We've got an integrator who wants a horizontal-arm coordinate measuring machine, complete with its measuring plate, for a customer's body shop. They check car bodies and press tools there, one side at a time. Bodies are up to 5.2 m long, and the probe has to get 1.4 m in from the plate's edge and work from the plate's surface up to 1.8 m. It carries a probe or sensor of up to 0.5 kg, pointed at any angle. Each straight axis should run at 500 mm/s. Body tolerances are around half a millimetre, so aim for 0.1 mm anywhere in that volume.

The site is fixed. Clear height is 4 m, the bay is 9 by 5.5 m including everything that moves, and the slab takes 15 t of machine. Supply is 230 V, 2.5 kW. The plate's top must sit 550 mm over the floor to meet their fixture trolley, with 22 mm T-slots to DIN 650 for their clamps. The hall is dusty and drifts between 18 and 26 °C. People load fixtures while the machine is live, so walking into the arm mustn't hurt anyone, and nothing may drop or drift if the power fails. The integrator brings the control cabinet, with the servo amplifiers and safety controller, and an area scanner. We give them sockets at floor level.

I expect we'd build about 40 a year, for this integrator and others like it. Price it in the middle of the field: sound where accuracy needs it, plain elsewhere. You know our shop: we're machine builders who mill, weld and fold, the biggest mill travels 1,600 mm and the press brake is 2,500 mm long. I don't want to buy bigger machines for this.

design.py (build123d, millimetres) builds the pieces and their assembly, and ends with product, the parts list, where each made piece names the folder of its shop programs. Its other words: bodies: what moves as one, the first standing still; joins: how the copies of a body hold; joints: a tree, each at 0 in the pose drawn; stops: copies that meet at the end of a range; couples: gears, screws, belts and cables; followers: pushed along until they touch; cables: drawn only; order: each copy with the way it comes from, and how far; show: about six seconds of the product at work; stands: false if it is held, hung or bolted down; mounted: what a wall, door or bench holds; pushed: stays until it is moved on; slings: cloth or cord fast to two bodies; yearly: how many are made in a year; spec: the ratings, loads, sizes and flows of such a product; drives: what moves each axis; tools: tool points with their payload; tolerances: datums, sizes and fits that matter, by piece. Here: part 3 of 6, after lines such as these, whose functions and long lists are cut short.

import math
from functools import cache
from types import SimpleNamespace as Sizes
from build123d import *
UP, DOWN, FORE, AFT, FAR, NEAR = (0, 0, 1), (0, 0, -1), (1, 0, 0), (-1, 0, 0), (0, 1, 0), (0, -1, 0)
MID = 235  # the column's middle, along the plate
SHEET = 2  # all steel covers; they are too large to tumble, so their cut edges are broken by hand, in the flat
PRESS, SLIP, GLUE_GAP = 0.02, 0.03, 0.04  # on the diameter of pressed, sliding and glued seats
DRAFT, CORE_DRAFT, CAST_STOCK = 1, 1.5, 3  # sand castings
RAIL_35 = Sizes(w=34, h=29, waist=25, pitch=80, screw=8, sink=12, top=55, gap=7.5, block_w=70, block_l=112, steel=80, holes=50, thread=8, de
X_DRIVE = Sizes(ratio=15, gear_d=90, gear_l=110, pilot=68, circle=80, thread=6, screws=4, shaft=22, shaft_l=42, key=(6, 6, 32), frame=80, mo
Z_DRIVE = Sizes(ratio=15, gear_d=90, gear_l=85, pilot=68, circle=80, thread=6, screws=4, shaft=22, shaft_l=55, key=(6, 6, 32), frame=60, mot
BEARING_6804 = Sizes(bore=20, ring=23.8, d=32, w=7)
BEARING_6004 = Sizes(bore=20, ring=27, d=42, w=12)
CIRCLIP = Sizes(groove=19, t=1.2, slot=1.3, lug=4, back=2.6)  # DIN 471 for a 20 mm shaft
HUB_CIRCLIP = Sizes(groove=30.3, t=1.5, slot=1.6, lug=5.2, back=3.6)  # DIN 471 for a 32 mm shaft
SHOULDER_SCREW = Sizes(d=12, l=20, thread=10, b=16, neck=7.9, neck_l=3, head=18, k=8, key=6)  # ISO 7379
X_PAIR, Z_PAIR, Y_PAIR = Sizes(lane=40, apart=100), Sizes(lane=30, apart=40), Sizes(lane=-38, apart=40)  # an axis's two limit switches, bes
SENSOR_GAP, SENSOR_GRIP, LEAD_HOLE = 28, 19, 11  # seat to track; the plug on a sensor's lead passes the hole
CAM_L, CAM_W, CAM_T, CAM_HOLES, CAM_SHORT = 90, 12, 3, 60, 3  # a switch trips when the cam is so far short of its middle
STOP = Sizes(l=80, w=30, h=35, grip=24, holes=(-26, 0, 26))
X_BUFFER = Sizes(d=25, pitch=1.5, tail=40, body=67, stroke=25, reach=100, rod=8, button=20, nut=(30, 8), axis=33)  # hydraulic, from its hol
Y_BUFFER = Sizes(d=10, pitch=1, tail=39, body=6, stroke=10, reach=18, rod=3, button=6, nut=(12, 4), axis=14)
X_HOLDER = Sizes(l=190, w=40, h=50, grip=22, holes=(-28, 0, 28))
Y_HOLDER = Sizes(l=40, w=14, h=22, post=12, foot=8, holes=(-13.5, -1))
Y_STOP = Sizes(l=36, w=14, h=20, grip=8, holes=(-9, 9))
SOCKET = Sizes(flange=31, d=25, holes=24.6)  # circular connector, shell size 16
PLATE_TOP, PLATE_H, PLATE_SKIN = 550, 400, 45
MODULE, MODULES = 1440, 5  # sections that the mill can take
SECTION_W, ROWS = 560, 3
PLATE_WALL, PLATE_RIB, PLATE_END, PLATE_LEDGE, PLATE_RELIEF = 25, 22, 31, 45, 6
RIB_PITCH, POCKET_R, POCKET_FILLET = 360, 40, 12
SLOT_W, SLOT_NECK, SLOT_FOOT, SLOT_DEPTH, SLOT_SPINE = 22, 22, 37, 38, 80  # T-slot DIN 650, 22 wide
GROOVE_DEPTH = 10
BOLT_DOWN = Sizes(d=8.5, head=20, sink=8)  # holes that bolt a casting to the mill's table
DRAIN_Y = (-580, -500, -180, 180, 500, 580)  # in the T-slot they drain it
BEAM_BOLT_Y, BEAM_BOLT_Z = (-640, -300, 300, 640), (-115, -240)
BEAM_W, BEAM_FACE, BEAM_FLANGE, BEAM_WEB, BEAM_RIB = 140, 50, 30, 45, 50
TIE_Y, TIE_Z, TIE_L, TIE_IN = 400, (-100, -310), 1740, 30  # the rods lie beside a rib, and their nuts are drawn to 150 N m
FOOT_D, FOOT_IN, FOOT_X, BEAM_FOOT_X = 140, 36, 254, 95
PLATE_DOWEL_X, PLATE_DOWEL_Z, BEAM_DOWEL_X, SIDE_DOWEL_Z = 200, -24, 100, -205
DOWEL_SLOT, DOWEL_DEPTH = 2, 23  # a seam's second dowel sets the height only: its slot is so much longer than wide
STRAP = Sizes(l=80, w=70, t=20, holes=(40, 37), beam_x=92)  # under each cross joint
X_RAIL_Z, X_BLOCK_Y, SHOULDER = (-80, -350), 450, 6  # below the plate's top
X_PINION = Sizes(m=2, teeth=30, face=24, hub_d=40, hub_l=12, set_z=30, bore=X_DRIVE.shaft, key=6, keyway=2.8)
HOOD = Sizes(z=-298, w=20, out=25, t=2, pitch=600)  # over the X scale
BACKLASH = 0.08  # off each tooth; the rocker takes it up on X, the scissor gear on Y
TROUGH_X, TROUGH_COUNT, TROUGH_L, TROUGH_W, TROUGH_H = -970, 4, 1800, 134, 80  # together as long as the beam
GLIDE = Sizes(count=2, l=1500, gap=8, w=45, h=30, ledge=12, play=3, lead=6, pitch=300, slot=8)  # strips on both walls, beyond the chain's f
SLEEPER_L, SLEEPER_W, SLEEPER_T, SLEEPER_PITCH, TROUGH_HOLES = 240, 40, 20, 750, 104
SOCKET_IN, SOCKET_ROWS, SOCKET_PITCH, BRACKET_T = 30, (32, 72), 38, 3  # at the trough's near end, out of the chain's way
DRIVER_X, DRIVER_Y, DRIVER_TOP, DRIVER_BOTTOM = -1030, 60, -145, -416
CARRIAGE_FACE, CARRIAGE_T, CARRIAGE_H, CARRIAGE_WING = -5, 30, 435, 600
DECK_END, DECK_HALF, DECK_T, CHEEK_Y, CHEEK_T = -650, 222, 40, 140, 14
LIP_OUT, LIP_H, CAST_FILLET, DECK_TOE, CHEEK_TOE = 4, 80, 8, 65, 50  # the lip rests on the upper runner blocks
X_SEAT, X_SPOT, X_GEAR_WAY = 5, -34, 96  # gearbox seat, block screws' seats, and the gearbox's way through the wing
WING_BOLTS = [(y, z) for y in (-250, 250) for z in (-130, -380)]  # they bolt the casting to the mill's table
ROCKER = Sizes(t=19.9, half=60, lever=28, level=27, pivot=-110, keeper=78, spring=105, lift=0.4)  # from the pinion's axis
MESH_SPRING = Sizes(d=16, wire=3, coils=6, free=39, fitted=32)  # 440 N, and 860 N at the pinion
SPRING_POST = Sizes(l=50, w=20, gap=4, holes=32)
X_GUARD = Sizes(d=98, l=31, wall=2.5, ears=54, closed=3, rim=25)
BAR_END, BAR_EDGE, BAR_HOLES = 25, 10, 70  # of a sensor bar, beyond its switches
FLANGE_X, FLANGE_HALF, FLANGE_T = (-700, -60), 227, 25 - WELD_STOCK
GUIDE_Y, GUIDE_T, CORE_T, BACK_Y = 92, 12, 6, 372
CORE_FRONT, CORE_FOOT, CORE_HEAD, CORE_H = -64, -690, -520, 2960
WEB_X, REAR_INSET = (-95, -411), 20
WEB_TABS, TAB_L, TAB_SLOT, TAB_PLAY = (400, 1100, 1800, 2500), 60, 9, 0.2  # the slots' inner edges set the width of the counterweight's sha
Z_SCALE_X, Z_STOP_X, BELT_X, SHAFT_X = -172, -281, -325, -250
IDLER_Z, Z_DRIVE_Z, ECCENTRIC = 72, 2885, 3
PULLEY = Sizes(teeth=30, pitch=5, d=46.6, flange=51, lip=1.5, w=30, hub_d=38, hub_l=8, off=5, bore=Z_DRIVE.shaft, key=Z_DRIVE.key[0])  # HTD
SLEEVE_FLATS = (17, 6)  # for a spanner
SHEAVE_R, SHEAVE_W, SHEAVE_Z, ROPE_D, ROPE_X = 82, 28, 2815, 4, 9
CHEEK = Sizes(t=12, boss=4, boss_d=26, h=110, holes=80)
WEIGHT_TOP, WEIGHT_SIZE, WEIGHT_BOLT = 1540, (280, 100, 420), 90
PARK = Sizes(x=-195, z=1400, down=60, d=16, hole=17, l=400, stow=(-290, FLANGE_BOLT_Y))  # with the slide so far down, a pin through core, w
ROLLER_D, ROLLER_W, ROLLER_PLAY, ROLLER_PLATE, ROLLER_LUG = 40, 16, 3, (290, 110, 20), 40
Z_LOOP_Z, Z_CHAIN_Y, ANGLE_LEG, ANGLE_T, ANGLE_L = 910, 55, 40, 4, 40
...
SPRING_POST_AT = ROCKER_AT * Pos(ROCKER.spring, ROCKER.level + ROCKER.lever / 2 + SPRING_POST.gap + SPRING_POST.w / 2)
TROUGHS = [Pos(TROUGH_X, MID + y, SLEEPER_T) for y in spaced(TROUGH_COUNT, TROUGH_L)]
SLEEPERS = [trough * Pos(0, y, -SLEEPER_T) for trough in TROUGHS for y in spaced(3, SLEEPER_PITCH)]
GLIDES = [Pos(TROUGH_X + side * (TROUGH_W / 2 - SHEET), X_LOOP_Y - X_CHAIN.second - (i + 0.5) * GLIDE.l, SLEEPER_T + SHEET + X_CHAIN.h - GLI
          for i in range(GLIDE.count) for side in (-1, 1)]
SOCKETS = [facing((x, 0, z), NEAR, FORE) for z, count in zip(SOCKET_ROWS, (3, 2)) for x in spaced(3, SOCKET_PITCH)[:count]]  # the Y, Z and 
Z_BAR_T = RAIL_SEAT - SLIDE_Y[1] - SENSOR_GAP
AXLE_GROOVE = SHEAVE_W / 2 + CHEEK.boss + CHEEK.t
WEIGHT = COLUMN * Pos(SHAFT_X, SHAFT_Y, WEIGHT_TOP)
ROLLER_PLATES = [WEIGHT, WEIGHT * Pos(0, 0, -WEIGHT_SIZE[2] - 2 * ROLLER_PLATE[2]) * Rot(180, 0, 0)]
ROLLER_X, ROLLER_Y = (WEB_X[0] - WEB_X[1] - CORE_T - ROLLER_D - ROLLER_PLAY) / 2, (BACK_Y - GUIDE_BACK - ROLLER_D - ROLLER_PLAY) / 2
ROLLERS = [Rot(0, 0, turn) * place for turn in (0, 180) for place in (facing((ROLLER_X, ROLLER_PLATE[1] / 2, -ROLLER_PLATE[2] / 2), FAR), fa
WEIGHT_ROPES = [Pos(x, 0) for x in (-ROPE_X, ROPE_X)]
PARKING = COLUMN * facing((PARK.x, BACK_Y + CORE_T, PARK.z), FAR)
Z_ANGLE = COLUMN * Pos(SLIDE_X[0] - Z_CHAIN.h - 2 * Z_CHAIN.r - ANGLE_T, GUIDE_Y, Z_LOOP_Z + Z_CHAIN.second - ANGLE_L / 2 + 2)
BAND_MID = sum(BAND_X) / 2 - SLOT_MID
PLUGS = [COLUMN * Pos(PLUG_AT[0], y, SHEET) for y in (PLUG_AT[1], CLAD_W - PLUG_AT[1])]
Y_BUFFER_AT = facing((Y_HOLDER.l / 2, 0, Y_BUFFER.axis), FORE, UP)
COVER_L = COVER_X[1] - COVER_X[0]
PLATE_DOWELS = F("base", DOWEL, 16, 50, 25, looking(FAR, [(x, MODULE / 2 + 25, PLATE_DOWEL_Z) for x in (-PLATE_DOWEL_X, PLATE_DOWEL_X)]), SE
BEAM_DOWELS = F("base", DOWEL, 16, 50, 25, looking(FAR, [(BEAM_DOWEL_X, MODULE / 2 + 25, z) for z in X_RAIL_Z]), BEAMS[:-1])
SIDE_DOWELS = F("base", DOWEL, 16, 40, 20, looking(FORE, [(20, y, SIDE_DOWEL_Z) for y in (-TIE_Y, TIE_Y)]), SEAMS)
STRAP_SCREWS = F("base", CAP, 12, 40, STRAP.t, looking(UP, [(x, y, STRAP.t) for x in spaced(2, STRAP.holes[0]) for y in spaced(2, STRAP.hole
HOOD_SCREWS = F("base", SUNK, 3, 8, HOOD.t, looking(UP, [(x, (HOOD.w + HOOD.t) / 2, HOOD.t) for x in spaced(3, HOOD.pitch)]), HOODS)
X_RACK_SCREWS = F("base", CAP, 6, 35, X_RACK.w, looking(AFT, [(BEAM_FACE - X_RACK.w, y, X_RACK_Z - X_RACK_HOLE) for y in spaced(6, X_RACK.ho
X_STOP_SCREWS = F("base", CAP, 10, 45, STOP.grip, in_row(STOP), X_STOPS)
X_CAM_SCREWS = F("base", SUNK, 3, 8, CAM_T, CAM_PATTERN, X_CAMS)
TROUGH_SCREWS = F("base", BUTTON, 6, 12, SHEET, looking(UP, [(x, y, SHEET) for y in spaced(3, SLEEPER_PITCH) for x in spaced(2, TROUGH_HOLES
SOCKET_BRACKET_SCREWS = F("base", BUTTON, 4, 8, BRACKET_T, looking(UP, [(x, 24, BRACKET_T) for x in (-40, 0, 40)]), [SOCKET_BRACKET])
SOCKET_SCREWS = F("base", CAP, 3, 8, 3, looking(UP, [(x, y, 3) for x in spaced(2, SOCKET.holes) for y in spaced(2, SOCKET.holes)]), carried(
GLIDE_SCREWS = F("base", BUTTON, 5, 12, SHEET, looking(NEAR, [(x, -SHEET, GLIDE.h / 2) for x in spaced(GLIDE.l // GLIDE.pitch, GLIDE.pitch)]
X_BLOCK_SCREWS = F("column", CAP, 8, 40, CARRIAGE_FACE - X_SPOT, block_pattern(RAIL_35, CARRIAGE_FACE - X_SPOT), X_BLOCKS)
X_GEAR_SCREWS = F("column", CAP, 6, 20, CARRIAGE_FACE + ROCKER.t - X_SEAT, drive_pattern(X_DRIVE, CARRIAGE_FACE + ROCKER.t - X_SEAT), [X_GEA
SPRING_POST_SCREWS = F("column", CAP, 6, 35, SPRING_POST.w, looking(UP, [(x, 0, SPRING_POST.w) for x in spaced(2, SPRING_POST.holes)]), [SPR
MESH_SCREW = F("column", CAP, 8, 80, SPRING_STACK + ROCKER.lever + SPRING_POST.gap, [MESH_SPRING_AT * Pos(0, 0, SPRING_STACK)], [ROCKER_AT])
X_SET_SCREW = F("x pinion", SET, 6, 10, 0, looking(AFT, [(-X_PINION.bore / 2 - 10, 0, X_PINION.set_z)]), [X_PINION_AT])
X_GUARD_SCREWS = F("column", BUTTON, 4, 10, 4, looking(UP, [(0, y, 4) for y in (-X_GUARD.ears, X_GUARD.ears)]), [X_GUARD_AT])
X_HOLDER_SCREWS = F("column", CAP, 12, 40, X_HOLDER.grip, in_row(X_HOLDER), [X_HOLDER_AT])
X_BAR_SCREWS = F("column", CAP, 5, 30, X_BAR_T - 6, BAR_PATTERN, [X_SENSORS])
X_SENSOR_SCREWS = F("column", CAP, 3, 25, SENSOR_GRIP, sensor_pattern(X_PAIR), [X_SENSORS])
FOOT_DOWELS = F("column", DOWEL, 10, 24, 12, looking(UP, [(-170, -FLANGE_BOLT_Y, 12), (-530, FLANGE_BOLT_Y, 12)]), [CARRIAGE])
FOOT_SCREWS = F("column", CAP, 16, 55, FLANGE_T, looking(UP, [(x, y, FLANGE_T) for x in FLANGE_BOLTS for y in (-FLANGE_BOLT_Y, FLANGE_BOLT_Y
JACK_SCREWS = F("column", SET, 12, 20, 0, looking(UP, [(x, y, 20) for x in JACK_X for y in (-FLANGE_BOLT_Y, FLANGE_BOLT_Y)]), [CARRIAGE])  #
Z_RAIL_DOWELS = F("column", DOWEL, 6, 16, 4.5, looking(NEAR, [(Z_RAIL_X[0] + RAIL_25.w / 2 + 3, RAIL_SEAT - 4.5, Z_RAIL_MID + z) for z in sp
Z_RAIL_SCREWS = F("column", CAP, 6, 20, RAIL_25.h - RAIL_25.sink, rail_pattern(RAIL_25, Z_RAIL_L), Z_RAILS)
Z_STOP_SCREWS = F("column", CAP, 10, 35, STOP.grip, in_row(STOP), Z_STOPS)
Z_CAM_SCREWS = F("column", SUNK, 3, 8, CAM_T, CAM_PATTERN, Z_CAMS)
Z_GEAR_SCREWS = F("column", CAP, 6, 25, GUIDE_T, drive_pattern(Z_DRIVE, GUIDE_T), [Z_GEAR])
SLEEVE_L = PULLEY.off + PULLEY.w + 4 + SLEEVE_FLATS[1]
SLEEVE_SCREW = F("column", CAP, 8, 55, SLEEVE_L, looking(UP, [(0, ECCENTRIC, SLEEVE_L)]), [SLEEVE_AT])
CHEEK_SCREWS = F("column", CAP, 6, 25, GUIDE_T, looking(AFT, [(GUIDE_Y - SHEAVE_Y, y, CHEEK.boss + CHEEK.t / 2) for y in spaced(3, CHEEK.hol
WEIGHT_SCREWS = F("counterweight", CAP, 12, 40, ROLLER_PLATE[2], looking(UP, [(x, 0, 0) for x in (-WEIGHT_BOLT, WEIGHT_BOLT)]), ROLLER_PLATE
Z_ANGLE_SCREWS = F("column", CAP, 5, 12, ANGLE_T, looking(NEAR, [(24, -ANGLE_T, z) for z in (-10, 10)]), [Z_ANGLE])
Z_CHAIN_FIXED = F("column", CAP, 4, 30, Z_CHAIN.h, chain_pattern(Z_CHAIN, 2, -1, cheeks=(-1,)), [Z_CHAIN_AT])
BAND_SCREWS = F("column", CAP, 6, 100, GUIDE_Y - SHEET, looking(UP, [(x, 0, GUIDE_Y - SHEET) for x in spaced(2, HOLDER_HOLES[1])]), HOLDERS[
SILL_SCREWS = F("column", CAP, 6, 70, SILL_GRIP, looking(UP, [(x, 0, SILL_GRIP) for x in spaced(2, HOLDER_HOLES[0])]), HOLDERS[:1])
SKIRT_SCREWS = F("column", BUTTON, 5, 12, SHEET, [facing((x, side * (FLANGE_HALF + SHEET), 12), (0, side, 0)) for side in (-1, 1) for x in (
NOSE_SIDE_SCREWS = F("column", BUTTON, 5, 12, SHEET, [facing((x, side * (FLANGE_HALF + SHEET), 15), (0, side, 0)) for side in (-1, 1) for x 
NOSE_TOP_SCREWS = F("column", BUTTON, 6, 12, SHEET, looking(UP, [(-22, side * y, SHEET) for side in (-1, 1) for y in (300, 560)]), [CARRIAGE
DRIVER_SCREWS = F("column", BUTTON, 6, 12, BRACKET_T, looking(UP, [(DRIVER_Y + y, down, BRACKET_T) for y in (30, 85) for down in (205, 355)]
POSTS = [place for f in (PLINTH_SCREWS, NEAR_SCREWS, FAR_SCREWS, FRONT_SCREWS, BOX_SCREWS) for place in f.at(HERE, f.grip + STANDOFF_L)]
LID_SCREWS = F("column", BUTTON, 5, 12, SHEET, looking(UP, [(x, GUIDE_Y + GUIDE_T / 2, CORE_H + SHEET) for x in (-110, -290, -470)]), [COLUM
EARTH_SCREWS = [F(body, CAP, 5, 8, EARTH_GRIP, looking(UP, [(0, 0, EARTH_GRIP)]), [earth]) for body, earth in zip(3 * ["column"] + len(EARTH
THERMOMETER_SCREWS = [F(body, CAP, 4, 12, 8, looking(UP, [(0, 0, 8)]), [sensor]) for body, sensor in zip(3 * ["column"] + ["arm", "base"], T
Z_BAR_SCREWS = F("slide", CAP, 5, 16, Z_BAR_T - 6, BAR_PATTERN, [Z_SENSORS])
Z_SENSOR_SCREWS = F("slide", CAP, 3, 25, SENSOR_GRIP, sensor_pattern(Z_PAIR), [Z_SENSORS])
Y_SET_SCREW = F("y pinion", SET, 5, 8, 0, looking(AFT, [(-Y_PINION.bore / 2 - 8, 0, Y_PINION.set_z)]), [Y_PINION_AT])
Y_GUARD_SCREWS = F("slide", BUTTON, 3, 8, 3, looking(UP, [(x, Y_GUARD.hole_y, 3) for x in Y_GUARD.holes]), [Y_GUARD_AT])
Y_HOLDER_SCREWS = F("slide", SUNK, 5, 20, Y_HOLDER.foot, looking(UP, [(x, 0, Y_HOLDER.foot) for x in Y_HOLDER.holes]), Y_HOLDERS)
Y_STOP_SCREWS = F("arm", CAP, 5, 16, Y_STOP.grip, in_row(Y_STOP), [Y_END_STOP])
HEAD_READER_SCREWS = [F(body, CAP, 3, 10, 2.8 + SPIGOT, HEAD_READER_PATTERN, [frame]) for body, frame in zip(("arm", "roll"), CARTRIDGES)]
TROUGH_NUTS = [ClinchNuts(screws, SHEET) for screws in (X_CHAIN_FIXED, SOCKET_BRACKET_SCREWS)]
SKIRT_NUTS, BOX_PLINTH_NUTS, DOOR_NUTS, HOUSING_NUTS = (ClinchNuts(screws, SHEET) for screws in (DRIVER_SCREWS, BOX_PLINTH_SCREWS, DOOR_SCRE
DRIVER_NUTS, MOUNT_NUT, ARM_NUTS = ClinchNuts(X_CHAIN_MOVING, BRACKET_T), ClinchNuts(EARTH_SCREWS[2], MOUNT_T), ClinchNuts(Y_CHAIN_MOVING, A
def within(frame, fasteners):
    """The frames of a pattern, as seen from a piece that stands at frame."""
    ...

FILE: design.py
def edge_foot(play):
    """The T foot of the safety edge, across the arm and up."""
    mid = sum(EDGE_Z) / 2
    half = [(PANEL_T, 10 + play), (PANEL_T + 2 + play, 10 + play), (PANEL_T + 2 + play, 6.5 + play), (PANEL_T + 4, 6.5 + play)]
    return [(y, mid + z) for y, z in half] + [(y, mid - z) for y, z in reversed(half)]


def make_safety_edge():
    mid, height, root = sum(EDGE_Z) / 2, EDGE_Z[1] - EDGE_Z[0], PANEL_T + 4
    with BuildPart() as edge:
        wall(Plane.YZ.offset(-COVER_L / 2), COVER_L, *edge_foot(0))
        with BuildSketch(Plane.YZ.offset(-COVER_L / 2)) as lip:
            with Locations(((root + EDGE_OUT) / 2, mid)):
                Rectangle(EDGE_OUT - root, height)
                fillet(lip.vertices().group_by(Axis.X)[-1], 6)
                RectangleRounded(EDGE_OUT - root - 5, height - 9, 1.5, mode=Mode.SUBTRACT)  # switching chamber
        extrude(amount=COVER_L)
    return edge.part


def make_lamp():
    with BuildPart() as lamp:
        disc(5, (0, 8.6))
        fillet(lamp.edges().sort_by(Axis.Z)[-1], 2.4)
        disc(5.8, (0, 1))
        for x in spaced(2, 2.54):
            slab((x - 0.25, x + 0.25), (-0.25, 0.25), (-4, 0))
    return lamp.part


def make_encoder_ring():
    with BuildPart() as scale_ring:
        turned((20.02, 0), (23.5, 0), (23.5, -1), (38, -1), (38, -6), (20.02, -6))
    return scale_ring.part


def make_ring_reader():
    with BuildPart() as reader:
        slab((-36, -HUB_D / 2 - 0.5), (-10, 10), (-HUB_L - 8, -SPIGOT))
        fillet(reader.edges().filter_by(Axis.Z), 2)
        HEAD_READER_SCREWS[0].tapped()
    return reader.part


def make_lock_nut():
    with BuildPart() as nut:
        turned((20, 0), (26, 0), (32, -1.5), (32, -6), (20, -6))
        with PolarLocations(16, 4):
            Box(4, 4, 14, mode=Mode.SUBTRACT)
    return nut.part


def make_magnet():
    with BuildPart() as magnet:
        disc(MAGNET_D, (0, MAGNET_L))
        disc(0.85 * MAGNET_D, (MAGNET_L - 0.5, MAGNET_L), mode=Mode.SUBTRACT)  # potted coil between the poles
        disc(0.55 * MAGNET_D, (MAGNET_L - 0.5, MAGNET_L))
        Hole((CONTACT_D + GLUE_GAP) / 2)
    return magnet.part


def make_probe_contact():
    tip = MAGNET_L + MAGNET_GAP + PROBE_PLATE[1] - PROBE_STUD  # pushed in by half of its stroke
    with BuildPart() as contact:
        turned((0, -2), (2, -2), (2, 0), (CONTACT_D, 0), (CONTACT_D, MAGNET_L - 1), (3.2, MAGNET_L - 1), (3.2, tip), (0, tip))
    return contact.part


def make_cord_eye():
    e = CORD_EYE
    with BuildPart() as eye:
        disc(e.d, (0, e.t))
        slab((0, e.l), spaced(2, e.w), (0, e.t))
        Hole(CLEARANCE[3] / 2)
        drill([facing((e.l, 0, e.t / 2), FORE)], e.cord, e.deep)
    return eye.part


def make_lead_bush():
    with BuildPart() as bush:
        disc(BUSH.d, (0, BUSH.l))
        for d, at in zip(BUSH.leads, ring(BUSH.r, 3)):
            disc(d, (0, BUSH.l), at, Mode.SUBTRACT)
    return bush.part


def make_ball(d):
    with BuildPart() as ball:
        Sphere(d / 2)
    return ball.part


def make_extension():
    d, length = EXTENSION
    with BuildPart() as tube:
        turned((0, -PROBE_STUD), (8, -PROBE_STUD), (8, 0), (d, 0), (d, length), (8, length), (8, length - 8), (0, length - 8))
    return tube.part


def make_probe():
    (d, length), thread, deep = PROBE, STYLUS_HOLDER.thread, STYLUS_HOLDER.stud + 2
    with BuildPart() as probe:
        turned((0, -PROBE_STUD), (8, -PROBE_STUD), (8, 0), (d - 3, 0), (d, 1.5), (d, length - 6), (8, length), (thread, length), (thread, length - deep), (0, length - deep))
    return probe.part


def make_stylus():
    (d, length, ball), h = STYLUS, STYLUS_HOLDER
    with BuildPart() as stylus:
        turned((0, -h.stud), (h.thread, -h.stud), (h.thread, 0), (h.d, 0), (h.d, h.l), (d, h.l + 2), (d, length - ball / 4), (0, length - ball / 4))
        with Locations((0, 0, length)):
            Sphere(ball / 2, mode=Mode.SUBTRACT)
    return stylus.part


# ======================================================================== Measuring plate, beam and floor
# Dowels locate each casting to its neighbours, tie rods and straps clamp them, and each has feet of its own. Levelled on the foundation, the top and the rails' seat are scraped across the seams.
UNDERSIDE = Plane(origin=(0, 0, -PLATE_H - CAST_STOCK), x_dir=FORE, z_dir=UP)


def bolt_down(places, depth):
    """Holes through a wall, opened out for a screw's head."""
    d, head, sink = BOLT_DOWN.d, BOLT_DOWN.head, BOLT_DOWN.sink
    with BuildPart(mode=Mode.PRIVATE) as hole:
        turned((0, 0), (head, 0), (head, -sink), (d, -sink - 0.3 * (head - d)), (d, -depth), (0, -depth))
    add([place * hole.part for place in places], mode=Mode.SUBTRACT)


def plate_pockets():
    """The four cores of a plate section; a spine stays under the T-slot."""
    walls = [-MODULE / 2 + PLATE_END - PLATE_RIB / 2, -RIB_PITCH, 0, RIB_PITCH, MODULE / 2 - PLATE_END + PLATE_RIB / 2]
    cores = []
    for a, b in zip(walls, walls[1:]):
        with BuildPart() as core:
            add(pocket(UNDERSIDE, spaced(2, SECTION_W - 2 * PLATE_WALL), (a + PLATE_RIB / 2, b - PLATE_RIB / 2), PLATE_H + CAST_STOCK - PLATE_SKIN, POCKET_R, POCKET_FILLET))
            wall(Plane.XZ.offset(-b), b - a, (-SLOT_SPINE, -PLATE_SKIN + 1), (-SLOT_SPINE / 3, -PLATE_SKIN - 15), (SLOT_SPINE / 3, -PLATE_SKIN - 15), (SLOT_SPINE, -PLATE_SKIN + 1), mode=Mode.SUBTRACT)
        cores.append(core.part)
    return cores


def make_plate_section():
    with BuildPart() as plate:
        slab(spaced(2, SECTION_W), spaced(2, MODULE), (-PLATE_H, 0))
        add(plate_pockets(), mode=Mode.SUBTRACT)
        wall(Plane.XZ.offset(-MODULE / 2), MODULE, *[(side * x, z) for side in (1, -1) for x, z in ((SLOT_W / 2, 0), (SLOT_W / 2, -SLOT_NECK), (SLOT_FOOT / 2, -SLOT_NECK), (SLOT_FOOT / 2, -SLOT_DEPTH))[::side]], mode=Mode.SUBTRACT)
        for side in (-1, 1):  # each long seam lies in a groove
            slab((side * (SECTION_W - SLOT_W) / 2, side * SECTION_W / 2), spaced(2, MODULE), (-GROOVE_DEPTH, 0), Mode.SUBTRACT)
            slab(spaced(2, SECTION_W), (side * (MODULE / 2 - PLATE_RELIEF), side * MODULE / 2), (-PLATE_H, -PLATE_LEDGE), Mode.SUBTRACT)  # ends meet on a ledge
        drill(looking(FORE, [(SECTION_W / 2, y, z) for y in (-TIE_Y, TIE_Y) for z in TIE_Z]), CLEARANCE[20], SECTION_W)
        drill(looking(DOWN, [(FOOT_X, y, -PLATE_H) for y in (-RIB_PITCH, RIB_PITCH)]), 24, FOOT_IN + 12)
        for tight, end in ((PRESS, 0), (-SLIP, -MODULE)):  # dowels are pressed into one end and one side, and slide into the others
            PLATE_DOWELS.reamed([Pos(0, end)], tight, flat=True)
        SIDE_DOWELS.reamed([Pos(SECTION_W / 2, 0)], PRESS, flat=True)
        with BuildSketch(Plane.YZ.offset(-SECTION_W / 2)):
            with Locations((-TIE_Y, SIDE_DOWEL_Z)):
                Circle((SIDE_DOWELS.d + SLIP) / 2)
            with Locations((TIE_Y, SIDE_DOWEL_Z)):
                SlotCenterToCenter(DOWEL_SLOT, SIDE_DOWELS.d + SLIP)
        extrude(amount=DOWEL_DEPTH, mode=Mode.SUBTRACT)
        STRAP_SCREWS.tapped(STRAP_ENDS)
        bolt_down(looking(UP, [(0, y, -SLOT_DEPTH) for y in DRAIN_Y]), PLATE_SKIN)
    return plate.part


def beam_pockets():
    back = Plane(origin=(BEAM_W + CAST_STOCK, 0, 0), x_dir=FAR, z_dir=AFT)
    ribs = [-MODULE / 2, -TIE_Y, -TIE_Y / 3, TIE_Y / 3, TIE_Y, MODULE / 2]
    return [pocket(back, (a + BEAM_RIB / 2 + (a < -TIE_Y) * 10, b - BEAM_RIB / 2 - (b > TIE_Y) * 10), (PLATE_SKIN, PLATE_H - BEAM_FLANGE), BEAM_W + CAST_STOCK - BEAM_FACE - BEAM_WEB, 25, POCKET_FILLET) for a, b in zip(ribs, ribs[1:])]


def make_beam_section():
    seat = X_RAIL_Z[1] - RAIL_35.w / 2  # the lower rail is the master and rests on a shoulder
    with BuildPart() as beam:
        wall(Plane.XZ.offset(-MODULE / 2), MODULE, (0, 0), (0, -BEAM_FLANGE), (BEAM_FACE, -BEAM_FLANGE), (BEAM_FACE, seat), (BEAM_FACE - SHOULDER, seat), (BEAM_FACE - SHOULDER, -PLATE_H),
             (BEAM_W, -PLATE_H), (BEAM_W, -GROOVE_DEPTH), (BEAM_W - SLOT_W / 2, -GROOVE_DEPTH), (BEAM_W - SLOT_W / 2, 0))
        add(beam_pockets(), mode=Mode.SUBTRACT)
        drill(looking(AFT, [(BEAM_FACE, y, z) for y in spaced(MODULE // RAIL_35.pitch, RAIL_35.pitch) for z in X_RAIL_Z]), 8, 18)
        bolt_down(looking(AFT, [(BEAM_FACE, y, z) for y in BEAM_BOLT_Y for z in BEAM_BOLT_Z]), BEAM_WEB + POCKET_FILLET)
        X_RACK_SCREWS.tapped()
        HOOD_SCREWS.tapped(inside(BEAMS[0], HOODS[:1]))
        STRAP_SCREWS.tapped(carried(Pos(STRAP.beam_x, 0), STRAP_ENDS))
        SIDE_DOWELS.reamed([Pos(BEAM_W, 0)], PRESS, flat=True)
        for tight, end in ((PRESS, 0), (-SLIP, -MODULE)):
            BEAM_DOWELS.reamed([Pos(0, end)], tight, flat=True)
        for screws in (EARTH_SCREWS[3], THERMOMETER_SCREWS[4]):
            screws.tapped(within(TRACK, screws))
        for end in (0, -1):  # every section has the holes of both ends
            X_STOP_SCREWS.tapped(inside(BEAMS[end], [X_STOPS[end]]))
            X_CAM_SCREWS.tapped(inside(BEAMS[end], [X_CAMS[end]]))
        drill(looking(FORE, [(BEAM_W, y, z) for y in (-TIE_Y, TIE_Y) for z in TIE_Z]), 20, TIE_IN + 10)
        drill(looking(DOWN, [(BEAM_FOOT_X, y, -PLATE_H) for y in (-TIE_Y, TIE_Y)]), 24, FOOT_IN + 12)
    return beam.part


def make_joint_strap():
    with BuildPart() as strap:
        slab(spaced(2, STRAP.l), spaced(2, STRAP.w), (0, STRAP.t))
        STRAP_SCREWS.clear()
    return strap.part


def make_scale_hood():
    """Grease from the rack and the upper rail drips off its edge, clear of the tape."""
    h = HOOD
    with BuildPart() as hood:
        wall(Plane.YZ.offset(0.25 - MODULE / 2), MODULE - 0.5, (0, 0), (h.w, 0), (h.w, h.t), (h.t, h.t), (h.t, h.out), (0, h.out))
        HOOD_SCREWS.clear()
    return hood.part


def stop_block(stop, screws):
    with BuildPart() as block:
        slab(spaced(2, stop.l), spaced(2, stop.w), (0, stop.h))
        screws.clear(sink=stop.h - stop.grip)
    return block.part


def make_stop_block():
    return stop_block(STOP, X_STOP_SCREWS)


def make_y_stop_block():
    return stop_block(Y_STOP, Y_STOP_SCREWS)


def make_x_buffer_holder():
    with BuildPart() as holder:
        add(stop_block(X_HOLDER, X_HOLDER_SCREWS))
        drill(X_BUFFERS, X_BUFFER.d, X_BUFFER.tail + 4 * X_BUFFER.pitch)
    return holder.part


def make_y_buffer_holder():
    h = Y_HOLDER
    with BuildPart() as holder:
        slab(spaced(2, h.l), spaced(2, h.w), (0, h.foot))
        slab((h.l / 2 - h.post, h.l / 2), spaced(2, h.w), (0, h.h))
        drill([Y_BUFFER_AT], Y_BUFFER.d, h.post)
        Y_HOLDER_SCREWS.clear()
    return holder.part


def make_limit_cam():
    with BuildPart() as cam:
        with BuildSketch():
            RectangleRounded(CAM_L, CAM_W, 2)
        extrude(amount=CAM_T)
        X_CAM_SCREWS.clear()
    return cam.part


def channel(length, width, height, t):
    """A folded U along y, standing on z = 0."""
    x, y = width / 2 - 2 * t, length / 2
    wall(Plane.XY, t, (-x, -y), (x, -y), (x, y), (-x, y))
    for side in (-1, 1):
        flange(Plane.XY, (side * x, -side * y), (side * x, side * y), 90, t, t, height - 2 * t)


def make_floor_trough():
    """Every length has the holes for the chain's fixed end, the socket bracket and the glide strips."""
    _, fixed, level = GLIDES[0].position - TROUGHS[1].position
    with BuildPart() as trough:
        channel(TROUGH_L, TROUGH_W, TROUGH_H, SHEET)
        TROUGH_SCREWS.clear()
        for nuts, frame in zip(TROUGH_NUTS, (TROUGHS[1], TROUGHS[0])):
            nuts.holes(frame)
        with BuildSketch(Plane.YZ):  # one screw fixes a strip; the others stand in slots, so that it can grow
            with Locations((fixed, level + GLIDE.h / 2)):
                Circle(CLEARANCE[GLIDE_SCREWS.d] / 2)
                with Locations(*[(n * GLIDE.pitch, 0) for n in (-3, -2, -1, 1, 2)]):
                    SlotCenterToCenter(GLIDE.slot, CLEARANCE[GLIDE_SCREWS.d])
        extrude(amount=TROUGH_W / 2, both=True, mode=Mode.SUBTRACT)
    return trough.part


def make_glide_strip():
    """Its ledge lies level with the top of the X chain's lower run and carries the upper run beyond the fixed end; its lip guides the chain's side."""
    g, length = GLIDE, GLIDE.l - GLIDE.gap
    with BuildPart() as strip:
        wall(Plane.YZ.offset(-length / 2), length, (0, 0), (g.w, 0), (g.w, g.ledge), (GLIDE_LIP, g.ledge), (GLIDE_LIP, g.h - g.lead), (GLIDE_LIP - g.lead, g.h), (0, g.h))
        for side in (-1, 1):  # each end is sawn at 45 degrees, as a ramp for the links
            wall(Plane.XZ.offset(-g.w), g.w, (side * length / 2, 0), (side * length / 2, g.h), (side * (length / 2 - g.h), g.h), mode=Mode.SUBTRACT)
        GLIDE_SCREWS.tapped()
    return strip.part


def make_sleeper():
    with BuildPart() as sleeper:
        slab(spaced(2, SLEEPER_L), spaced(2, SLEEPER_W), (0, SLEEPER_T))
        with Locations((0, 0, SLEEPER_T)):
            with GridLocations(TROUGH_HOLES, 1, 2, 1):
                Hole(6 / 2)
            with GridLocations(SLEEPER_L - SLEEPER_W, 1, 2, 1):
                Hole(CLEARANCE[10] / 2)  # for floor anchors
        EARTH_SCREWS[4].tapped(within(SLEEPERS[2], EARTH_SCREWS[4]))
    return sleeper.part


def make_socket_bracket():
    x, bend = SOCKET_PITCH + 20, 2 * BRACKET_T
    with BuildPart() as bracket:
        wall(Plane.XY, BRACKET_T, (-x, bend), (x, bend), (x, 36), (-x, 36))
        flange(Plane.XY, (-x, bend), (x, bend), 90, BRACKET_T, BRACKET_T, SOCKET_ROWS[1] + 16)
        SOCKET_BRACKET_SCREWS.clear()
        drill(SOCKETS, SOCKET.d + 0.5, BRACKET_T)
        SOCKET_SCREWS.tapped(SOCKETS)
    return bracket.part


# ======================================================================== X carriage and its covers
def carriage_casting():
    """Wing, deck and two cheeks, drafted from the top; stock lies on the top, the front and the deck's end."""
    slope, front, end = math.tan(math.radians(DRAFT)), CARRIAGE_FACE + LIP_OUT + 6, DECK_END - CAST_STOCK
    under, back, rear = Plane.XY.offset(-CARRIAGE_H), CARRIAGE_FACE - CARRIAGE_T, DECK_END - 100
    inner, outer, edge = CHEEK_Y - CHEEK_T / 2, CHEEK_Y + CHEEK_T / 2, DECK_HALF - CARRIAGE_H * math.tan(math.radians(CORE_DRAFT))
    lean = slope * (CARRIAGE_H + CAST_STOCK)
    with BuildPart() as casting:
        wall(Plane.XZ.offset(-CARRIAGE_WING), 2 * CARRIAGE_WING, (end, CAST_STOCK), (end + slope * (DECK_TOE + CAST_STOCK), -DECK_TOE), (back - CHEEK_TOE, -CARRIAGE_H), (front - lean, -CARRIAGE_H), (front, CAST_STOCK))
        wall(Plane.YZ.offset(rear), front - rear + 1, (-CARRIAGE_WING, CAST_STOCK), (lean - CARRIAGE_WING, -CARRIAGE_H), (CARRIAGE_WING - lean, -CARRIAGE_H), (CARRIAGE_WING, CAST_STOCK), mode=Mode.INTERSECT)
        bays = [(-inner, inner), (outer, 2 * CARRIAGE_WING), (-outer, -2 * CARRIAGE_WING)]
        add([pocket(under, (rear, back), y, CARRIAGE_H - DECK_T, 30, CAST_FILLET) for y in bays], mode=Mode.SUBTRACT)
        add([pocket(under, (rear, back), (side * edge, side * 2 * CARRIAGE_WING), CARRIAGE_H + 30, 30, CAST_FILLET) for side in (-1, 1)], mode=Mode.SUBTRACT)
    return casting.part


def make_x_carriage():
    rocker = CARRIAGE.inverse() * ROCKER_AT
    with BuildPart() as carriage:
        add(carriage_casting())
        span = spaced(2, 2 * CARRIAGE_WING + 10)
        slab((DECK_END, CARRIAGE_FACE + LIP_OUT), span, (-CARRIAGE_H - 1, 0), Mode.INTERSECT)
        slab((CARRIAGE_FACE, 10), span, (-CARRIAGE_H - 1, -LIP_H), Mode.SUBTRACT)  # the lip also closes the gap to the beam's flange
        drill([rocker], X_GEAR_WAY, 2 * CARRIAGE_T)
        drill(carried(rocker, ROCKER_PINS), SHOULDER_SCREW.thread, SHOULDER_SCREW.b + 6)
        X_BLOCK_SCREWS.clear(within(CARRIAGE, X_BLOCK_SCREWS), sink=12, spot=18)
        for screws in (SPRING_POST_SCREWS, X_HOLDER_SCREWS, X_BAR_SCREWS, NOSE_TOP_SCREWS, EARTH_SCREWS[1]):
            screws.tapped(within(CARRIAGE, screws))
        drill(inside(CARRIAGE, lead_holes(X_SENSORS, X_PAIR)), LEAD_HOLE, 80)
        drill(looking(FORE, [(CARRIAGE_FACE, y, z) for y, z in WING_BOLTS]), BOLT_DOWN.d, 2 * CARRIAGE_T)
        FOOT_SCREWS.tapped(depth=DECK_T)
        FOOT_DOWELS.reamed(tight=PRESS)
    return carriage.part


def make_rocker():
    """Carries the X gearbox. Its pivot lies close to the rack's pitch line, so that the drive's force hardly turns it, and a spring under its tail
    presses the pinion into the rack. In a hard stop it gives way as far as the keeper screw lets it."""
    r, seat = ROCKER, X_SEAT - CARRIAGE_FACE
    (low, high), root, tail, flat = (r.level + y for y in spaced(2, r.lever)), r.pivot - r.lever / 2, r.spring + r.lever / 2, 0.6 * r.half
    with BuildPart() as rocker:
        wall(Plane.XY, r.t, (root, high), (root, low), (-r.half, -flat), (-flat, -r.half), (flat, -r.half), (r.half + 4, -flat), (r.half + 4, low), (tail, low), (tail, high),
             (r.half, high), (flat, r.half), (-flat, r.half), radius=8)
        disc(X_DRIVE.gear_d + 2, (0, seat), mode=Mode.SUBTRACT)
        Hole(X_DRIVE.pilot / 2)
        for pin, play in zip(ROCKER_PINS, (0.02, 2 * r.lift)):
            drill([pin * Pos(0, 0, r.t)], SHOULDER_SCREW.d + play, r.t)
        drill([MESH_SPRING_AT], CLEARANCE[MESH_SCREW.d], r.lever)
        X_GEAR_SCREWS.clear(within(ROCKER_AT, X_GEAR_SCREWS))
        X_GUARD_SCREWS.tapped(within(ROCKER_AT, X_GUARD_SCREWS))
    return rocker.part


def make_spring_post():
    p = SPRING_POST
    with BuildPart() as post:
        slab(spaced(2, p.l), spaced(2, p.w), (0, p.w))
        SPRING_POST_SCREWS.clear()
        MESH_SCREW.tapped(within(SPRING_POST_AT, MESH_SCREW), p.w)
    return post.part


def coil(spring):
    with BuildPart() as tube:
        disc(spring.d, (0, spring.fitted))
        Hole(spring.d / 2 - spring.wire)
    return tube.part


def make_mesh_spring():
    return coil(MESH_SPRING)


def make_scissor_spring():
    return coil(SCISSOR_SPRING)


def lead_holes(seat, pair):
    return [seat, *switches_at(seat, pair)]


def sensor_bar(t, screws, sensor_screws, pair):
    with BuildPart() as bar:
        slab(spaced(2, pair.apart + 2 * BAR_END), (-BAR_EDGE, pair.lane + BAR_EDGE), (-t, 0))
        screws.clear(sink=6)
        sensor_screws.tapped()
        drill(lead_holes(Location(), pair), LEAD_HOLE, t)
    return bar.part


def make_x_sensor_bar():
    return sensor_bar(X_BAR_T, X_BAR_SCREWS, X_SENSOR_SCREWS, X_PAIR)


def make_z_sensor_bar():
    return sensor_bar(Z_BAR_T, Z_BAR_SCREWS, Z_SENSOR_SCREWS, Z_PAIR)

def gear_outline(gear):
    """Involute teeth of 20 degrees, with a tooth on x."""
    pitch_r, angle = gear.m * gear.teeth / 2, math.radians(20)
    base, root, tip = pitch_r * math.cos(angle), pitch_r - 1.25 * gear.m, pitch_r + gear.m
    involute = lambda r: math.tan(math.acos(base / r)) - math.acos(base / r) if r > base else 0
    half = lambda r: (math.pi * gear.m - 2 * BACKLASH) / (4 * pitch_r) + involute(pitch_r) - involute(r)
    radii = [root + (tip - root) * i / 5 for i in range(6)]
    polar = lambda r, a: (r * math.cos(a), r * math.sin(a))
    step = 2 * math.pi / gear.teeth
    with BuildSketch() as outline:
        with BuildLine():
            for a in (step * i for i in range(gear.teeth)):
                rise = Spline(*[polar(r, a - half(r)) for r in radii])
                fall = Spline(*[polar(r, a + half(r)) for r in reversed(radii)])
                ThreePointArc(rise @ 1, polar(tip, a), fall @ 0)
                ThreePointArc(fall @ 1, polar(root, a + step / 2), polar(root, a + step - half(root)))
        make_face()
    return outline.sketch


def pinion_profile(gear, outside):
    """The turned blank, with lead-in chamfers in its bore."""
    end, bore = gear.face + gear.hub_l, gear.bore + 0.02
    return [(bore + 1, 0), (outside, 0), (outside, gear.face), (gear.hub_d, gear.face), (gear.hub_d, end - 1), (gear.hub_d - 2, end), (bore + 1, end), (bore, end - 0.5), (bore, 0.5)]


def teeth(gear, face):
    with BuildSketch() as rim:
        add(gear_outline(gear))
        Circle(gear.m * (gear.teeth - 3) / 2, mode=Mode.SUBTRACT)
    extrude(rim.sketch, amount=face)


def pinion(gear, set_screw):
    with BuildPart() as wheel:
        turned(*pinion_profile(gear, gear.m * (gear.teeth - 3)))
        teeth(gear, gear.face)
        slab((0, gear.bore / 2 + gear.keyway), spaced(2, gear.key + 0.02), (0, gear.face + gear.hub_l), Mode.SUBTRACT)  # keyway DIN 6885
        drill(set_screw.at(HERE, -2), set_screw.d, set_screw.length + 5)
    return wheel.part


def make_x_pinion():
    return pinion(X_PINION, X_SET_SCREW)


def spring_pockets(z, side):
    """Each scissor spring bears on one end of its pocket in the pinion, and on the other end of that in the loose half."""
    w, length, deep = SCISSOR.pocket
    with BuildSketch(Plane.XY.offset(z)) as pockets:
        with PolarLocations(SCISSOR.r, 3):
            with Locations((0, side * (length - SCISSOR_SPRING.fitted) / 2)):
                RectangleRounded(w, length, SCISSOR.corner)
    extrude(pockets.sketch, amount=side * deep, mode=Mode.SUBTRACT)


def make_y_pinion():
    groove = 2 * Y_PINION.face
    with BuildPart() as wheel:
        add(pinion(Y_PINION, Y_SET_SCREW))
        spring_pockets(Y_PINION.face, -1)
        drill([Pos(-SCISSOR_PIN.r, 0, Y_PINION.face)], SCISSOR_PIN.hole, Y_PINION.face)
        with BuildSketch(Plane.XY.offset(groove)):
            Circle(Y_PINION.hub_d)
            Circle(HUB_CIRCLIP.groove / 2, mode=Mode.SUBTRACT)
        extrude(amount=HUB_CIRCLIP.slot, mode=Mode.SUBTRACT)
    return wheel.part


def scissor_profile(outside):
    bore = Y_PINION.hub_d + 0.05
    return [(bore + 1, 0), (outside, 0), (outside, SCISSOR.face), (bore + 1, SCISSOR.face), (bore, SCISSOR.face - 0.5), (bore, 0.5)]


def make_scissor_gear():
    """Turns on the Y pinion's hub; the springs spread the two, so that together they fill the rack's gaps."""
    with BuildPart() as gear:
        turned(*scissor_profile(Y_PINION.m * (Y_PINION.teeth - 3)))
        teeth(Y_PINION, SCISSOR.face)
        spring_pockets(0, 1)
        drill([Pos(-SCISSOR_PIN.r, 0, SCISSOR.face)], SCISSOR_PIN.hole, SCISSOR.face)
    return gear.part


def make_x_pinion_guard():
    """Keeps fingers from the nip; it is cut away where the rack runs."""
    g = X_GUARD
    with BuildPart() as guard:
        disc(g.d, (0, g.l))
        with BuildSketch():
            SlotCenterToCenter(2 * g.ears, 14, rotation=90)
        extrude(amount=X_GUARD_SCREWS.grip)
        Hole(g.d / 2 - g.wall)
        slab((g.rim, g.d), spaced(2, g.d), (g.closed, g.l), Mode.SUBTRACT)
        X_GUARD_SCREWS.clear()
    return guard.part


def make_y_pinion_guard():
    """Its cheeks rise on both sides of the rack, and its ends stop short of the teeth."""
    g = Y_GUARD
    with BuildPart() as guard:
        slab(spaced(2, g.l), spaced(2, g.w), g.z)
        slab((g.holes[0] - 6, g.holes[1] + 6), (-g.ear, -g.w / 2), (0, Y_GUARD_SCREWS.grip))
        slab(spaced(2, g.l - 2 * g.wall), spaced(2, g.w - 2 * g.wall), g.z, Mode.SUBTRACT)
        slab(spaced(2, g.l), spaced(2, g.w - 2 * g.wall), (g.rim, g.z[1]), Mode.SUBTRACT)
        with BuildSketch(Plane.XZ):  # it drops over the pinion's hub
            with Locations((0, Y_DRIVE_Z - SADDLE_Z[1] + Y_PINION.hub_d / 2 + 2)):
                RectangleRounded(Y_PINION.hub_d + 4, g.l, Y_PINION.hub_d / 2, align=(Align.CENTER, Align.MAX))
        extrude(amount=g.w / 2, both=True, mode=Mode.SUBTRACT)
        Y_GUARD_SCREWS.clear()
    return guard.part


def wrap(y, rear, z, t, r, near_end, far_end):
    """A sheet round the back of the column: near flank at y, a leaning rear wall and, if it has an end, the far flank."""
    plane, back = Plane.XZ.offset(-y - t), (t + r) * math.hypot(1, rear(1) - rear(0))
    foot, head = ((rear(level) + back, level) for level in z)
    wall(plane, t, foot, (near_end, z[0]), (near_end, z[1]), head)
    if far_end is None:
        return fold(plane, head, foot, -90, t, r), math.dist(head, foot)
    across, edge = CLAD_W - 2 * (y + t + r), math.dist(head, foot)
    leg = fold(flange(plane, head, foot, -90, t, r, across), (edge, across), (0, across), -90, t, r)
    wall(leg, t, (0, 0), (edge, 0), (far_end, CLAD_W - y, z[1]), (far_end, CLAD_W - y, z[0]))


def make_skirt():
    with BuildPart() as skirt:
        wrap(MID - FLANGE_HALF - SHEET, skirt_rear, (SKIRT_BOTTOM, SKIRT_TOP), SHEET, SHEET, SKIRT_END, SKIRT_END)
        SKIRT_SCREWS.clear(within(COLUMN, SKIRT_SCREWS))
        SKIRT_NUTS.holes(COLUMN)
    return skirt.part


def foot_cover():
    """The near cover: a level top, a slanted back and an end that both flare, and a tab on the foot flange."""
    inner, t = MID - FLANGE_HALF - 2 * SHEET, SHEET
    root, tip, end = (NOSE_ROOT, inner - 2), (NOSE_TIP, -NOSE_OUT), (CARRIAGE_FACE, -NOSE_OUT)
    turn, lean = math.atan2(root[1] - tip[1], tip[0] - root[0]), math.cos(math.radians(NOSE_BEND))
    hip = lean * math.tan(turn / 2) * NOSE_DROP
    along = lambda a, b, s: tuple(p + (q - p) * s / math.dist(a, b) for p, q in zip(a, b))
    with BuildPart() as cover:
        wall(Plane.XY, t, (NOSE_ROOT, inner), root, tip, end, (CARRIAGE_FACE, inner))
        flange(Plane.XY, root, along(tip, root, 0.3), -NOSE_BEND, t, t, NOSE_DROP, (hip, lean / math.tan(turn) * NOSE_DROP))
        flange(Plane.XY, along(tip, end, 0.3), end, -NOSE_BEND, t, t, NOSE_DROP, (0, hip))
        flange(Plane.XY, (SLOT_X[0] - 10, inner), (SKIRT_END + 10, inner), 90, t, t, SKIRT_TOP)
        for screws in (NOSE_TOP_SCREWS, NOSE_SIDE_SCREWS):
            screws.clear(within(COLUMN, screws))
        drill(inside(COLUMN, PLUGS[:1]), PLUG_HOLE, t)
    return cover.part


def make_near_foot_cover():
    return foot_cover()


def make_far_foot_cover():
    with BuildPart() as cover:
        add(mirror(foot_cover(), Plane.XZ, mode=Mode.PRIVATE))
    return cover.part


def make_chain_driver():
    t, plane = BRACKET_T, Plane.XZ.offset(-DRIVER_Y - BRACKET_T)
    rear, floor = DRIVER_X + 2 * t, DRIVER_BOTTOM + 2 * t
    low, high = ((skirt_rear(z) - 2 * t / math.cos(math.radians(SKIRT_LEAN)), z) for z in (SKIRT_BOTTOM + 10, DRIVER_TOP))
    with BuildPart() as driver:
        wall(plane, t, (rear, floor), (low[0] - 40, floor), low, high, (rear, DRIVER_TOP))
        flange(plane, low, high, -90, t, t, 96)
        flange(plane, (rear, DRIVER_TOP), (rear, floor + 4), -90, t, t, 60)
        flange(plane, (rear + 4, floor), (TROUGH_X + 54, floor), -90, t, t, 126)
        DRIVER_SCREWS.clear(within(COLUMN, DRIVER_SCREWS))
        DRIVER_NUTS.holes(COLUMN)
    return driver.part


# ======================================================================== Column core and what it carries
def make_foot_flange():
    with BuildPart() as foot:
        with BuildSketch():
            with Locations((sum(FLANGE_X) / 2, 0)):
                RectangleRounded(FLANGE_X[1] - FLANGE_X[0], 2 * FLANGE_HALF, 6)
        extrude(amount=FLANGE_T)
        FOOT_SCREWS.clear()
        FOOT_DOWELS.reamed(flat=True)
        JACK_SCREWS.tapped([Pos(0, 0, FLANGE_T - JACK_SCREWS.length)], FLANGE_T)
        drill([Pos(*PARK.stow, FLANGE_T)], PARK.hole, FLANGE_T)  # the parking pin stands here when it is out of use
        SKIRT_SCREWS.tapped()
        NOSE_SIDE_SCREWS.tapped()
    return foot.part


def parking_hole(frame):
    drill(inside(frame, [PARKING]), PARK.hole, PARK.l)


def core_side(y, t):
    wall(Plane.XZ.offset(-y - t), t, (CORE_FOOT, FLANGE_T), (CORE_FRONT, FLANGE_T), (CORE_FRONT, CORE_H), (CORE_HEAD, CORE_H))
    drill([post for post in POSTS if abs(post.position.Y - y - t / 2) < t], 6, t)
    for x in (WEB_X[0] - TAB_PLAY, WEB_X[1] + CORE_T + TAB_PLAY - TAB_SLOT):
        for z in WEB_TABS:
            slab((x, x + TAB_SLOT), (y, y + t), [z + end for end in spaced(2, TAB_L + 2 * TAB_PLAY)], Mode.SUBTRACT)
    parking_hole(COLUMN)


def make_guide_plate():
    with BuildPart() as plate:
        core_side(GUIDE_Y, GUIDE_T)
        for lane in Z_LANES:
            slab(lane, (GUIDE_Y, RAIL_SEAT), (0, CORE_H), Mode.SUBTRACT)
        with BuildSketch(Plane.XZ.offset(-GUIDE_BACK)):
            with Locations((SHAFT_X, SHEAVE_Z)):
                RectangleRounded(SHEAVE_W + 4, 2 * SHEAVE_R + 20, 4)
            with Locations((BELT_X, Z_DRIVE_Z)):
                Circle(Z_DRIVE.pilot / 2 + 0.15)
        extrude(amount=GUIDE_T, mode=Mode.SUBTRACT)
        for screws in (Z_RAIL_SCREWS, Z_STOP_SCREWS, Z_CAM_SCREWS, SLEEVE_SCREW, Z_ANGLE_SCREWS, BAND_SCREWS, SILL_SCREWS, THERMOMETER_SCREWS[2]):
            screws.tapped(within(COLUMN, screws), GUIDE_T)
        for screws in (Z_GEAR_SCREWS, CHEEK_SCREWS):
            screws.clear(within(COLUMN, screws))
        LID_SCREWS.tapped()
        Z_RAIL_DOWELS.reamed(tight=PRESS)
    return plate.part


def make_back_plate():
    with BuildPart() as plate:
        core_side(BACK_Y, CORE_T)
        drill([facing((MOTOR_WAY[0], BACK_Y, MOTOR_WAY[1]), NEAR)], MOTOR_WAY[2], CORE_T)
        for screws in (*THERMOMETER_SCREWS[:2], EARTH_SCREWS[0]):
            screws.tapped(within(COLUMN, screws))
    return plate.part


def make_web_plate():
    with BuildPart() as plate:
        slab((0, CORE_T), (0, BACK_Y - GUIDE_BACK), (0, CORE_H - FLANGE_T))
        for z in WEB_TABS:
            slab((0, CORE_T), (-CORE_T, BACK_Y - GUIDE_BACK + CORE_T), [z - FLANGE_T + end for end in spaced(2, TAB_L)])
    return plate.part


def make_rear_plate():
    with BuildPart() as plate:
        slab((-CORE_T, 0), (0, BACK_Y - GUIDE_BACK), (0, round((CORE_H - FLANGE_T) / math.cos(REAR_LEAN)) - 2))
    return plate.part


def make_idler():
    p, seat, w = PULLEY, BEARING_6804.d - PRESS, BEARING_6804.w
    with BuildPart() as idler:
        turned((seat + 0.6, 0), (p.flange, 0), (p.flange, p.lip), (p.d, p.lip), (p.d, p.w - p.lip), (p.flange, p.w - p.lip), (p.flange, p.w), (seat + 0.6, p.w),
               (seat, p.w - 0.3), (seat, p.w - w), (HUB_BORE, p.w - w), (HUB_BORE, w), (seat, w), (seat, 0.3))
    return idler.part


def sleeve_profile():
    a, b = PULLEY.off + PULLEY.w, PULLEY.off + PULLEY.w + CIRCLIP.slot
    return [(0, 0), (23.5, 0), (23.5, PULLEY.off), (20, PULLEY.off), (20, a), (CIRCLIP.groove, a), (CIRCLIP.groove, b), (20, b), (20, SLEEVE_L - 0.5), (19, SLEEVE_L), (0, SLEEVE_L)]


def make_idler_sleeve():
    """Its bolt lies off centre: turning the sleeve tensions the belt."""
    across, length = SLEEVE_FLATS
    with BuildPart() as sleeve:
        turned(*sleeve_profile())
        for side in (-1, 1):
            slab((side * across / 2, side * across), spaced(2, across), (SLEEVE_L - length, SLEEVE_L), Mode.SUBTRACT)
        SLEEVE_SCREW.clear()
    return sleeve.part


def make_sheave():
    seat, half, rib = BEARING_6004.d - PRESS, SHEAVE_W / 2, SHEAVE_W / 2 - BEARING_6004.w
    outside, groove = 2 * SHEAVE_R + 6, ROPE_D + 1
    with BuildPart() as sheave:
        turned((seat + 1, -half), (outside - 1, -half), (outside, 0.5 - half), (outside, half - 0.5), (outside - 1, half), (seat + 1, half), (seat, half - 0.5), (seat, rib), (seat - 4, rib), (seat - 4, -rib), (seat, -rib), (seat, 0.5 - half))
        with BuildSketch(Plane.XZ):
            with Locations(*[(SHEAVE_R - ROPE_D / 2, z) for z in (-ROPE_X, ROPE_X)]):
                SlotOverall(4 * groove, groove, align=(Align.MIN, Align.CENTER))
        revolve(mode=Mode.SUBTRACT)
    return sheave.part


def make_sheave_axle():
    a, b, end = AXLE_GROOVE, AXLE_GROOVE + CIRCLIP.slot, AXLE_GROOVE + 4
    half = [(20, a), (CIRCLIP.groove, a), (CIRCLIP.groove, b), (20, b), (20, end - 0.5), (19, end), (0, end)]
    with BuildPart() as axle:
        turned(*half, *[(d, -z) for d, z in reversed(half)])
    return axle.part


def make_sheave_cheek():
    foot, top = GUIDE_BACK - SHEAVE_Y, CHEEK.boss + CHEEK.t
    with BuildPart() as cheek:
        with BuildSketch(Plane.XY.offset(CHEEK.boss)) as outline:
            Polygon((foot, -CHEEK.h / 2), (foot + 20, -CHEEK.h / 2), (24, -20), (24, 20), (foot + 20, CHEEK.h / 2), (foot, CHEEK.h / 2), align=None)
            fillet(outline.vertices().filter_by(lambda v: v.X > foot + 1), 12)
        extrude(amount=CHEEK.t)
        disc(CHEEK.boss_d, (0, CHEEK.boss))
        drill([Pos(0, 0, top)], 20.03, top)
        CHEEK_SCREWS.tapped()
    return cheek.part


def make_counterweight():
    (x, y, z), top = WEIGHT_SIZE, WEIGHT * Pos(0, 0, -ROLLER_PLATE[2])
    with BuildPart() as weight:
        slab(spaced(2, x), spaced(2, y), (-z, 0))
        WEIGHT_SCREWS.tapped(inside(top, ROLLER_PLATES))
        parking_hole(top * Pos(0, 0, PARK.down))
    return weight.part


def make_parking_pin():
    with BuildPart() as pin:
        disc(PARK.d, (0, PARK.l))
        drill([facing((PARK.d / 2, 0, PARK.l - PARK.d), FORE)], CLEARANCE[6], PARK.d)  # to draw it by
    return pin.part


def make_roller_plate():
    x, y, t = ROLLER_PLATE
    with BuildPart() as plate:
        with BuildSketch() as outline:
            Rectangle(x + 4, y)
            Rectangle(ROLLER_LUG, 2 * (ROLLER_Y + 12))
            fillet(outline.vertices(), 4)
        extrude(amount=-t)
        WEIGHT_SCREWS.clear()
        drill(ROLLERS, 8, 17)
        drill(WEIGHT_ROPES, 6, t)
    return plate.part


def make_chain_angle():
    with BuildPart() as angle:
        wall(Plane.XY.offset(-ANGLE_L / 2), ANGLE_L, (0, 0), (0, -ANGLE_LEG), (ANGLE_T, -ANGLE_LEG), (ANGLE_T, -ANGLE_T), (ANGLE_LEG, -ANGLE_T), (ANGLE_LEG, 0))
        Z_ANGLE_SCREWS.clear()
        Z_CHAIN_FIXED.tapped(within(Z_ANGLE, Z_CHAIN_FIXED))
    return angle.part


def band_bar(depth, pitches):
    """A bar across the band, between the guide plate and the cladding."""
    half = (BAND_X[1] - BAND_X[0]) / 2
    with BuildPart() as bar:
        slab((-half, half), spaced(2, HOLDER_H), (0, depth))
        drill(looking(UP, [(x - BAND_MID, 0, depth) for pitch in pitches for x in spaced(2, pitch)]), CLEARANCE[6], depth)
    return bar.part


def make_band_holder():
    return band_bar(GUIDE_Y - BAND_Y - BAND_T, HOLDER_HOLES)


def make_band_clamp():
    return band_bar(BAND_Y - 2 * SHEET, HOLDER_HOLES[1:])


def make_band():
    with BuildPart() as band:
        with BuildSketch():
            Rectangle(BAND_X[1] - BAND_X[0], HOLDER_Z[1] - HOLDER_Z[0] + HOLDER_H)
            with Locations(*[(x - BAND_MID, z - sum(HOLDER_Z) / 2) for z, pitch in zip(HOLDER_Z, HOLDER_HOLES) for x in spaced(2, pitch)]):
                Circle(CLEARANCE[6] / 2, mode=Mode.SUBTRACT)
        extrude(amount=BAND_T)
    return band.part


def make_slot_cover():
    half = (SLOT_X[1] - SLOT_X[0]) / 2 - 1
    with BuildPart() as cover:
        wall(Plane.XY, SHEET, (-half, 3 - HOLDER_Z[0]), (half, 3 - HOLDER_Z[0]), (half, SLOT_COVER_LIP), (-half, SLOT_COVER_LIP), radius=2)
        BAND_SCREWS.clear([Pos(0, 0, 2 * SHEET - GUIDE_Y)])
    return cover.part


def make_slot_sill():
    """Clamps the band's lower end and steps down over the foot flange's edge, so that bridge and neck come down in front of it."""
    t, level = SILL.t, FLANGE_T + SILL.gap
    plane, (x0, x1) = Plane.XY.offset(level), (SLOT_MID + x for x in spaced(2, SILL.w))
    front, back = MID - FLANGE_HALF - SILL.gap + t, BAND_Y - 2 * t
    with BuildPart() as sill:
        wall(plane, t, (x0, front), (x1, front), (x1, back), (x0, back))
        flange(plane, (x1, back), (x0, back), 90, t, t, HOLDER_Z[0] + HOLDER_H / 2 - level - 2 * t)
        flange(plane, (x0, front), (x1, front), -90, t, t, level - t - SILL.bottom)
        SILL_SCREWS.clear(within(COLUMN, SILL_SCREWS))
    return sill.part


# ======================================================================== Cladding and junction box
def flank(z, front, across):
    with BuildPart() as shell:
        leg, edge = wrap(0, clad_rear, z, SHEET, CLAD_R - SHEET, front, None)
        wall(leg, SHEET, (0, 0), (edge, 0), (edge, across - CLAD_R), (0, across - CLAD_R))
    return shell.part
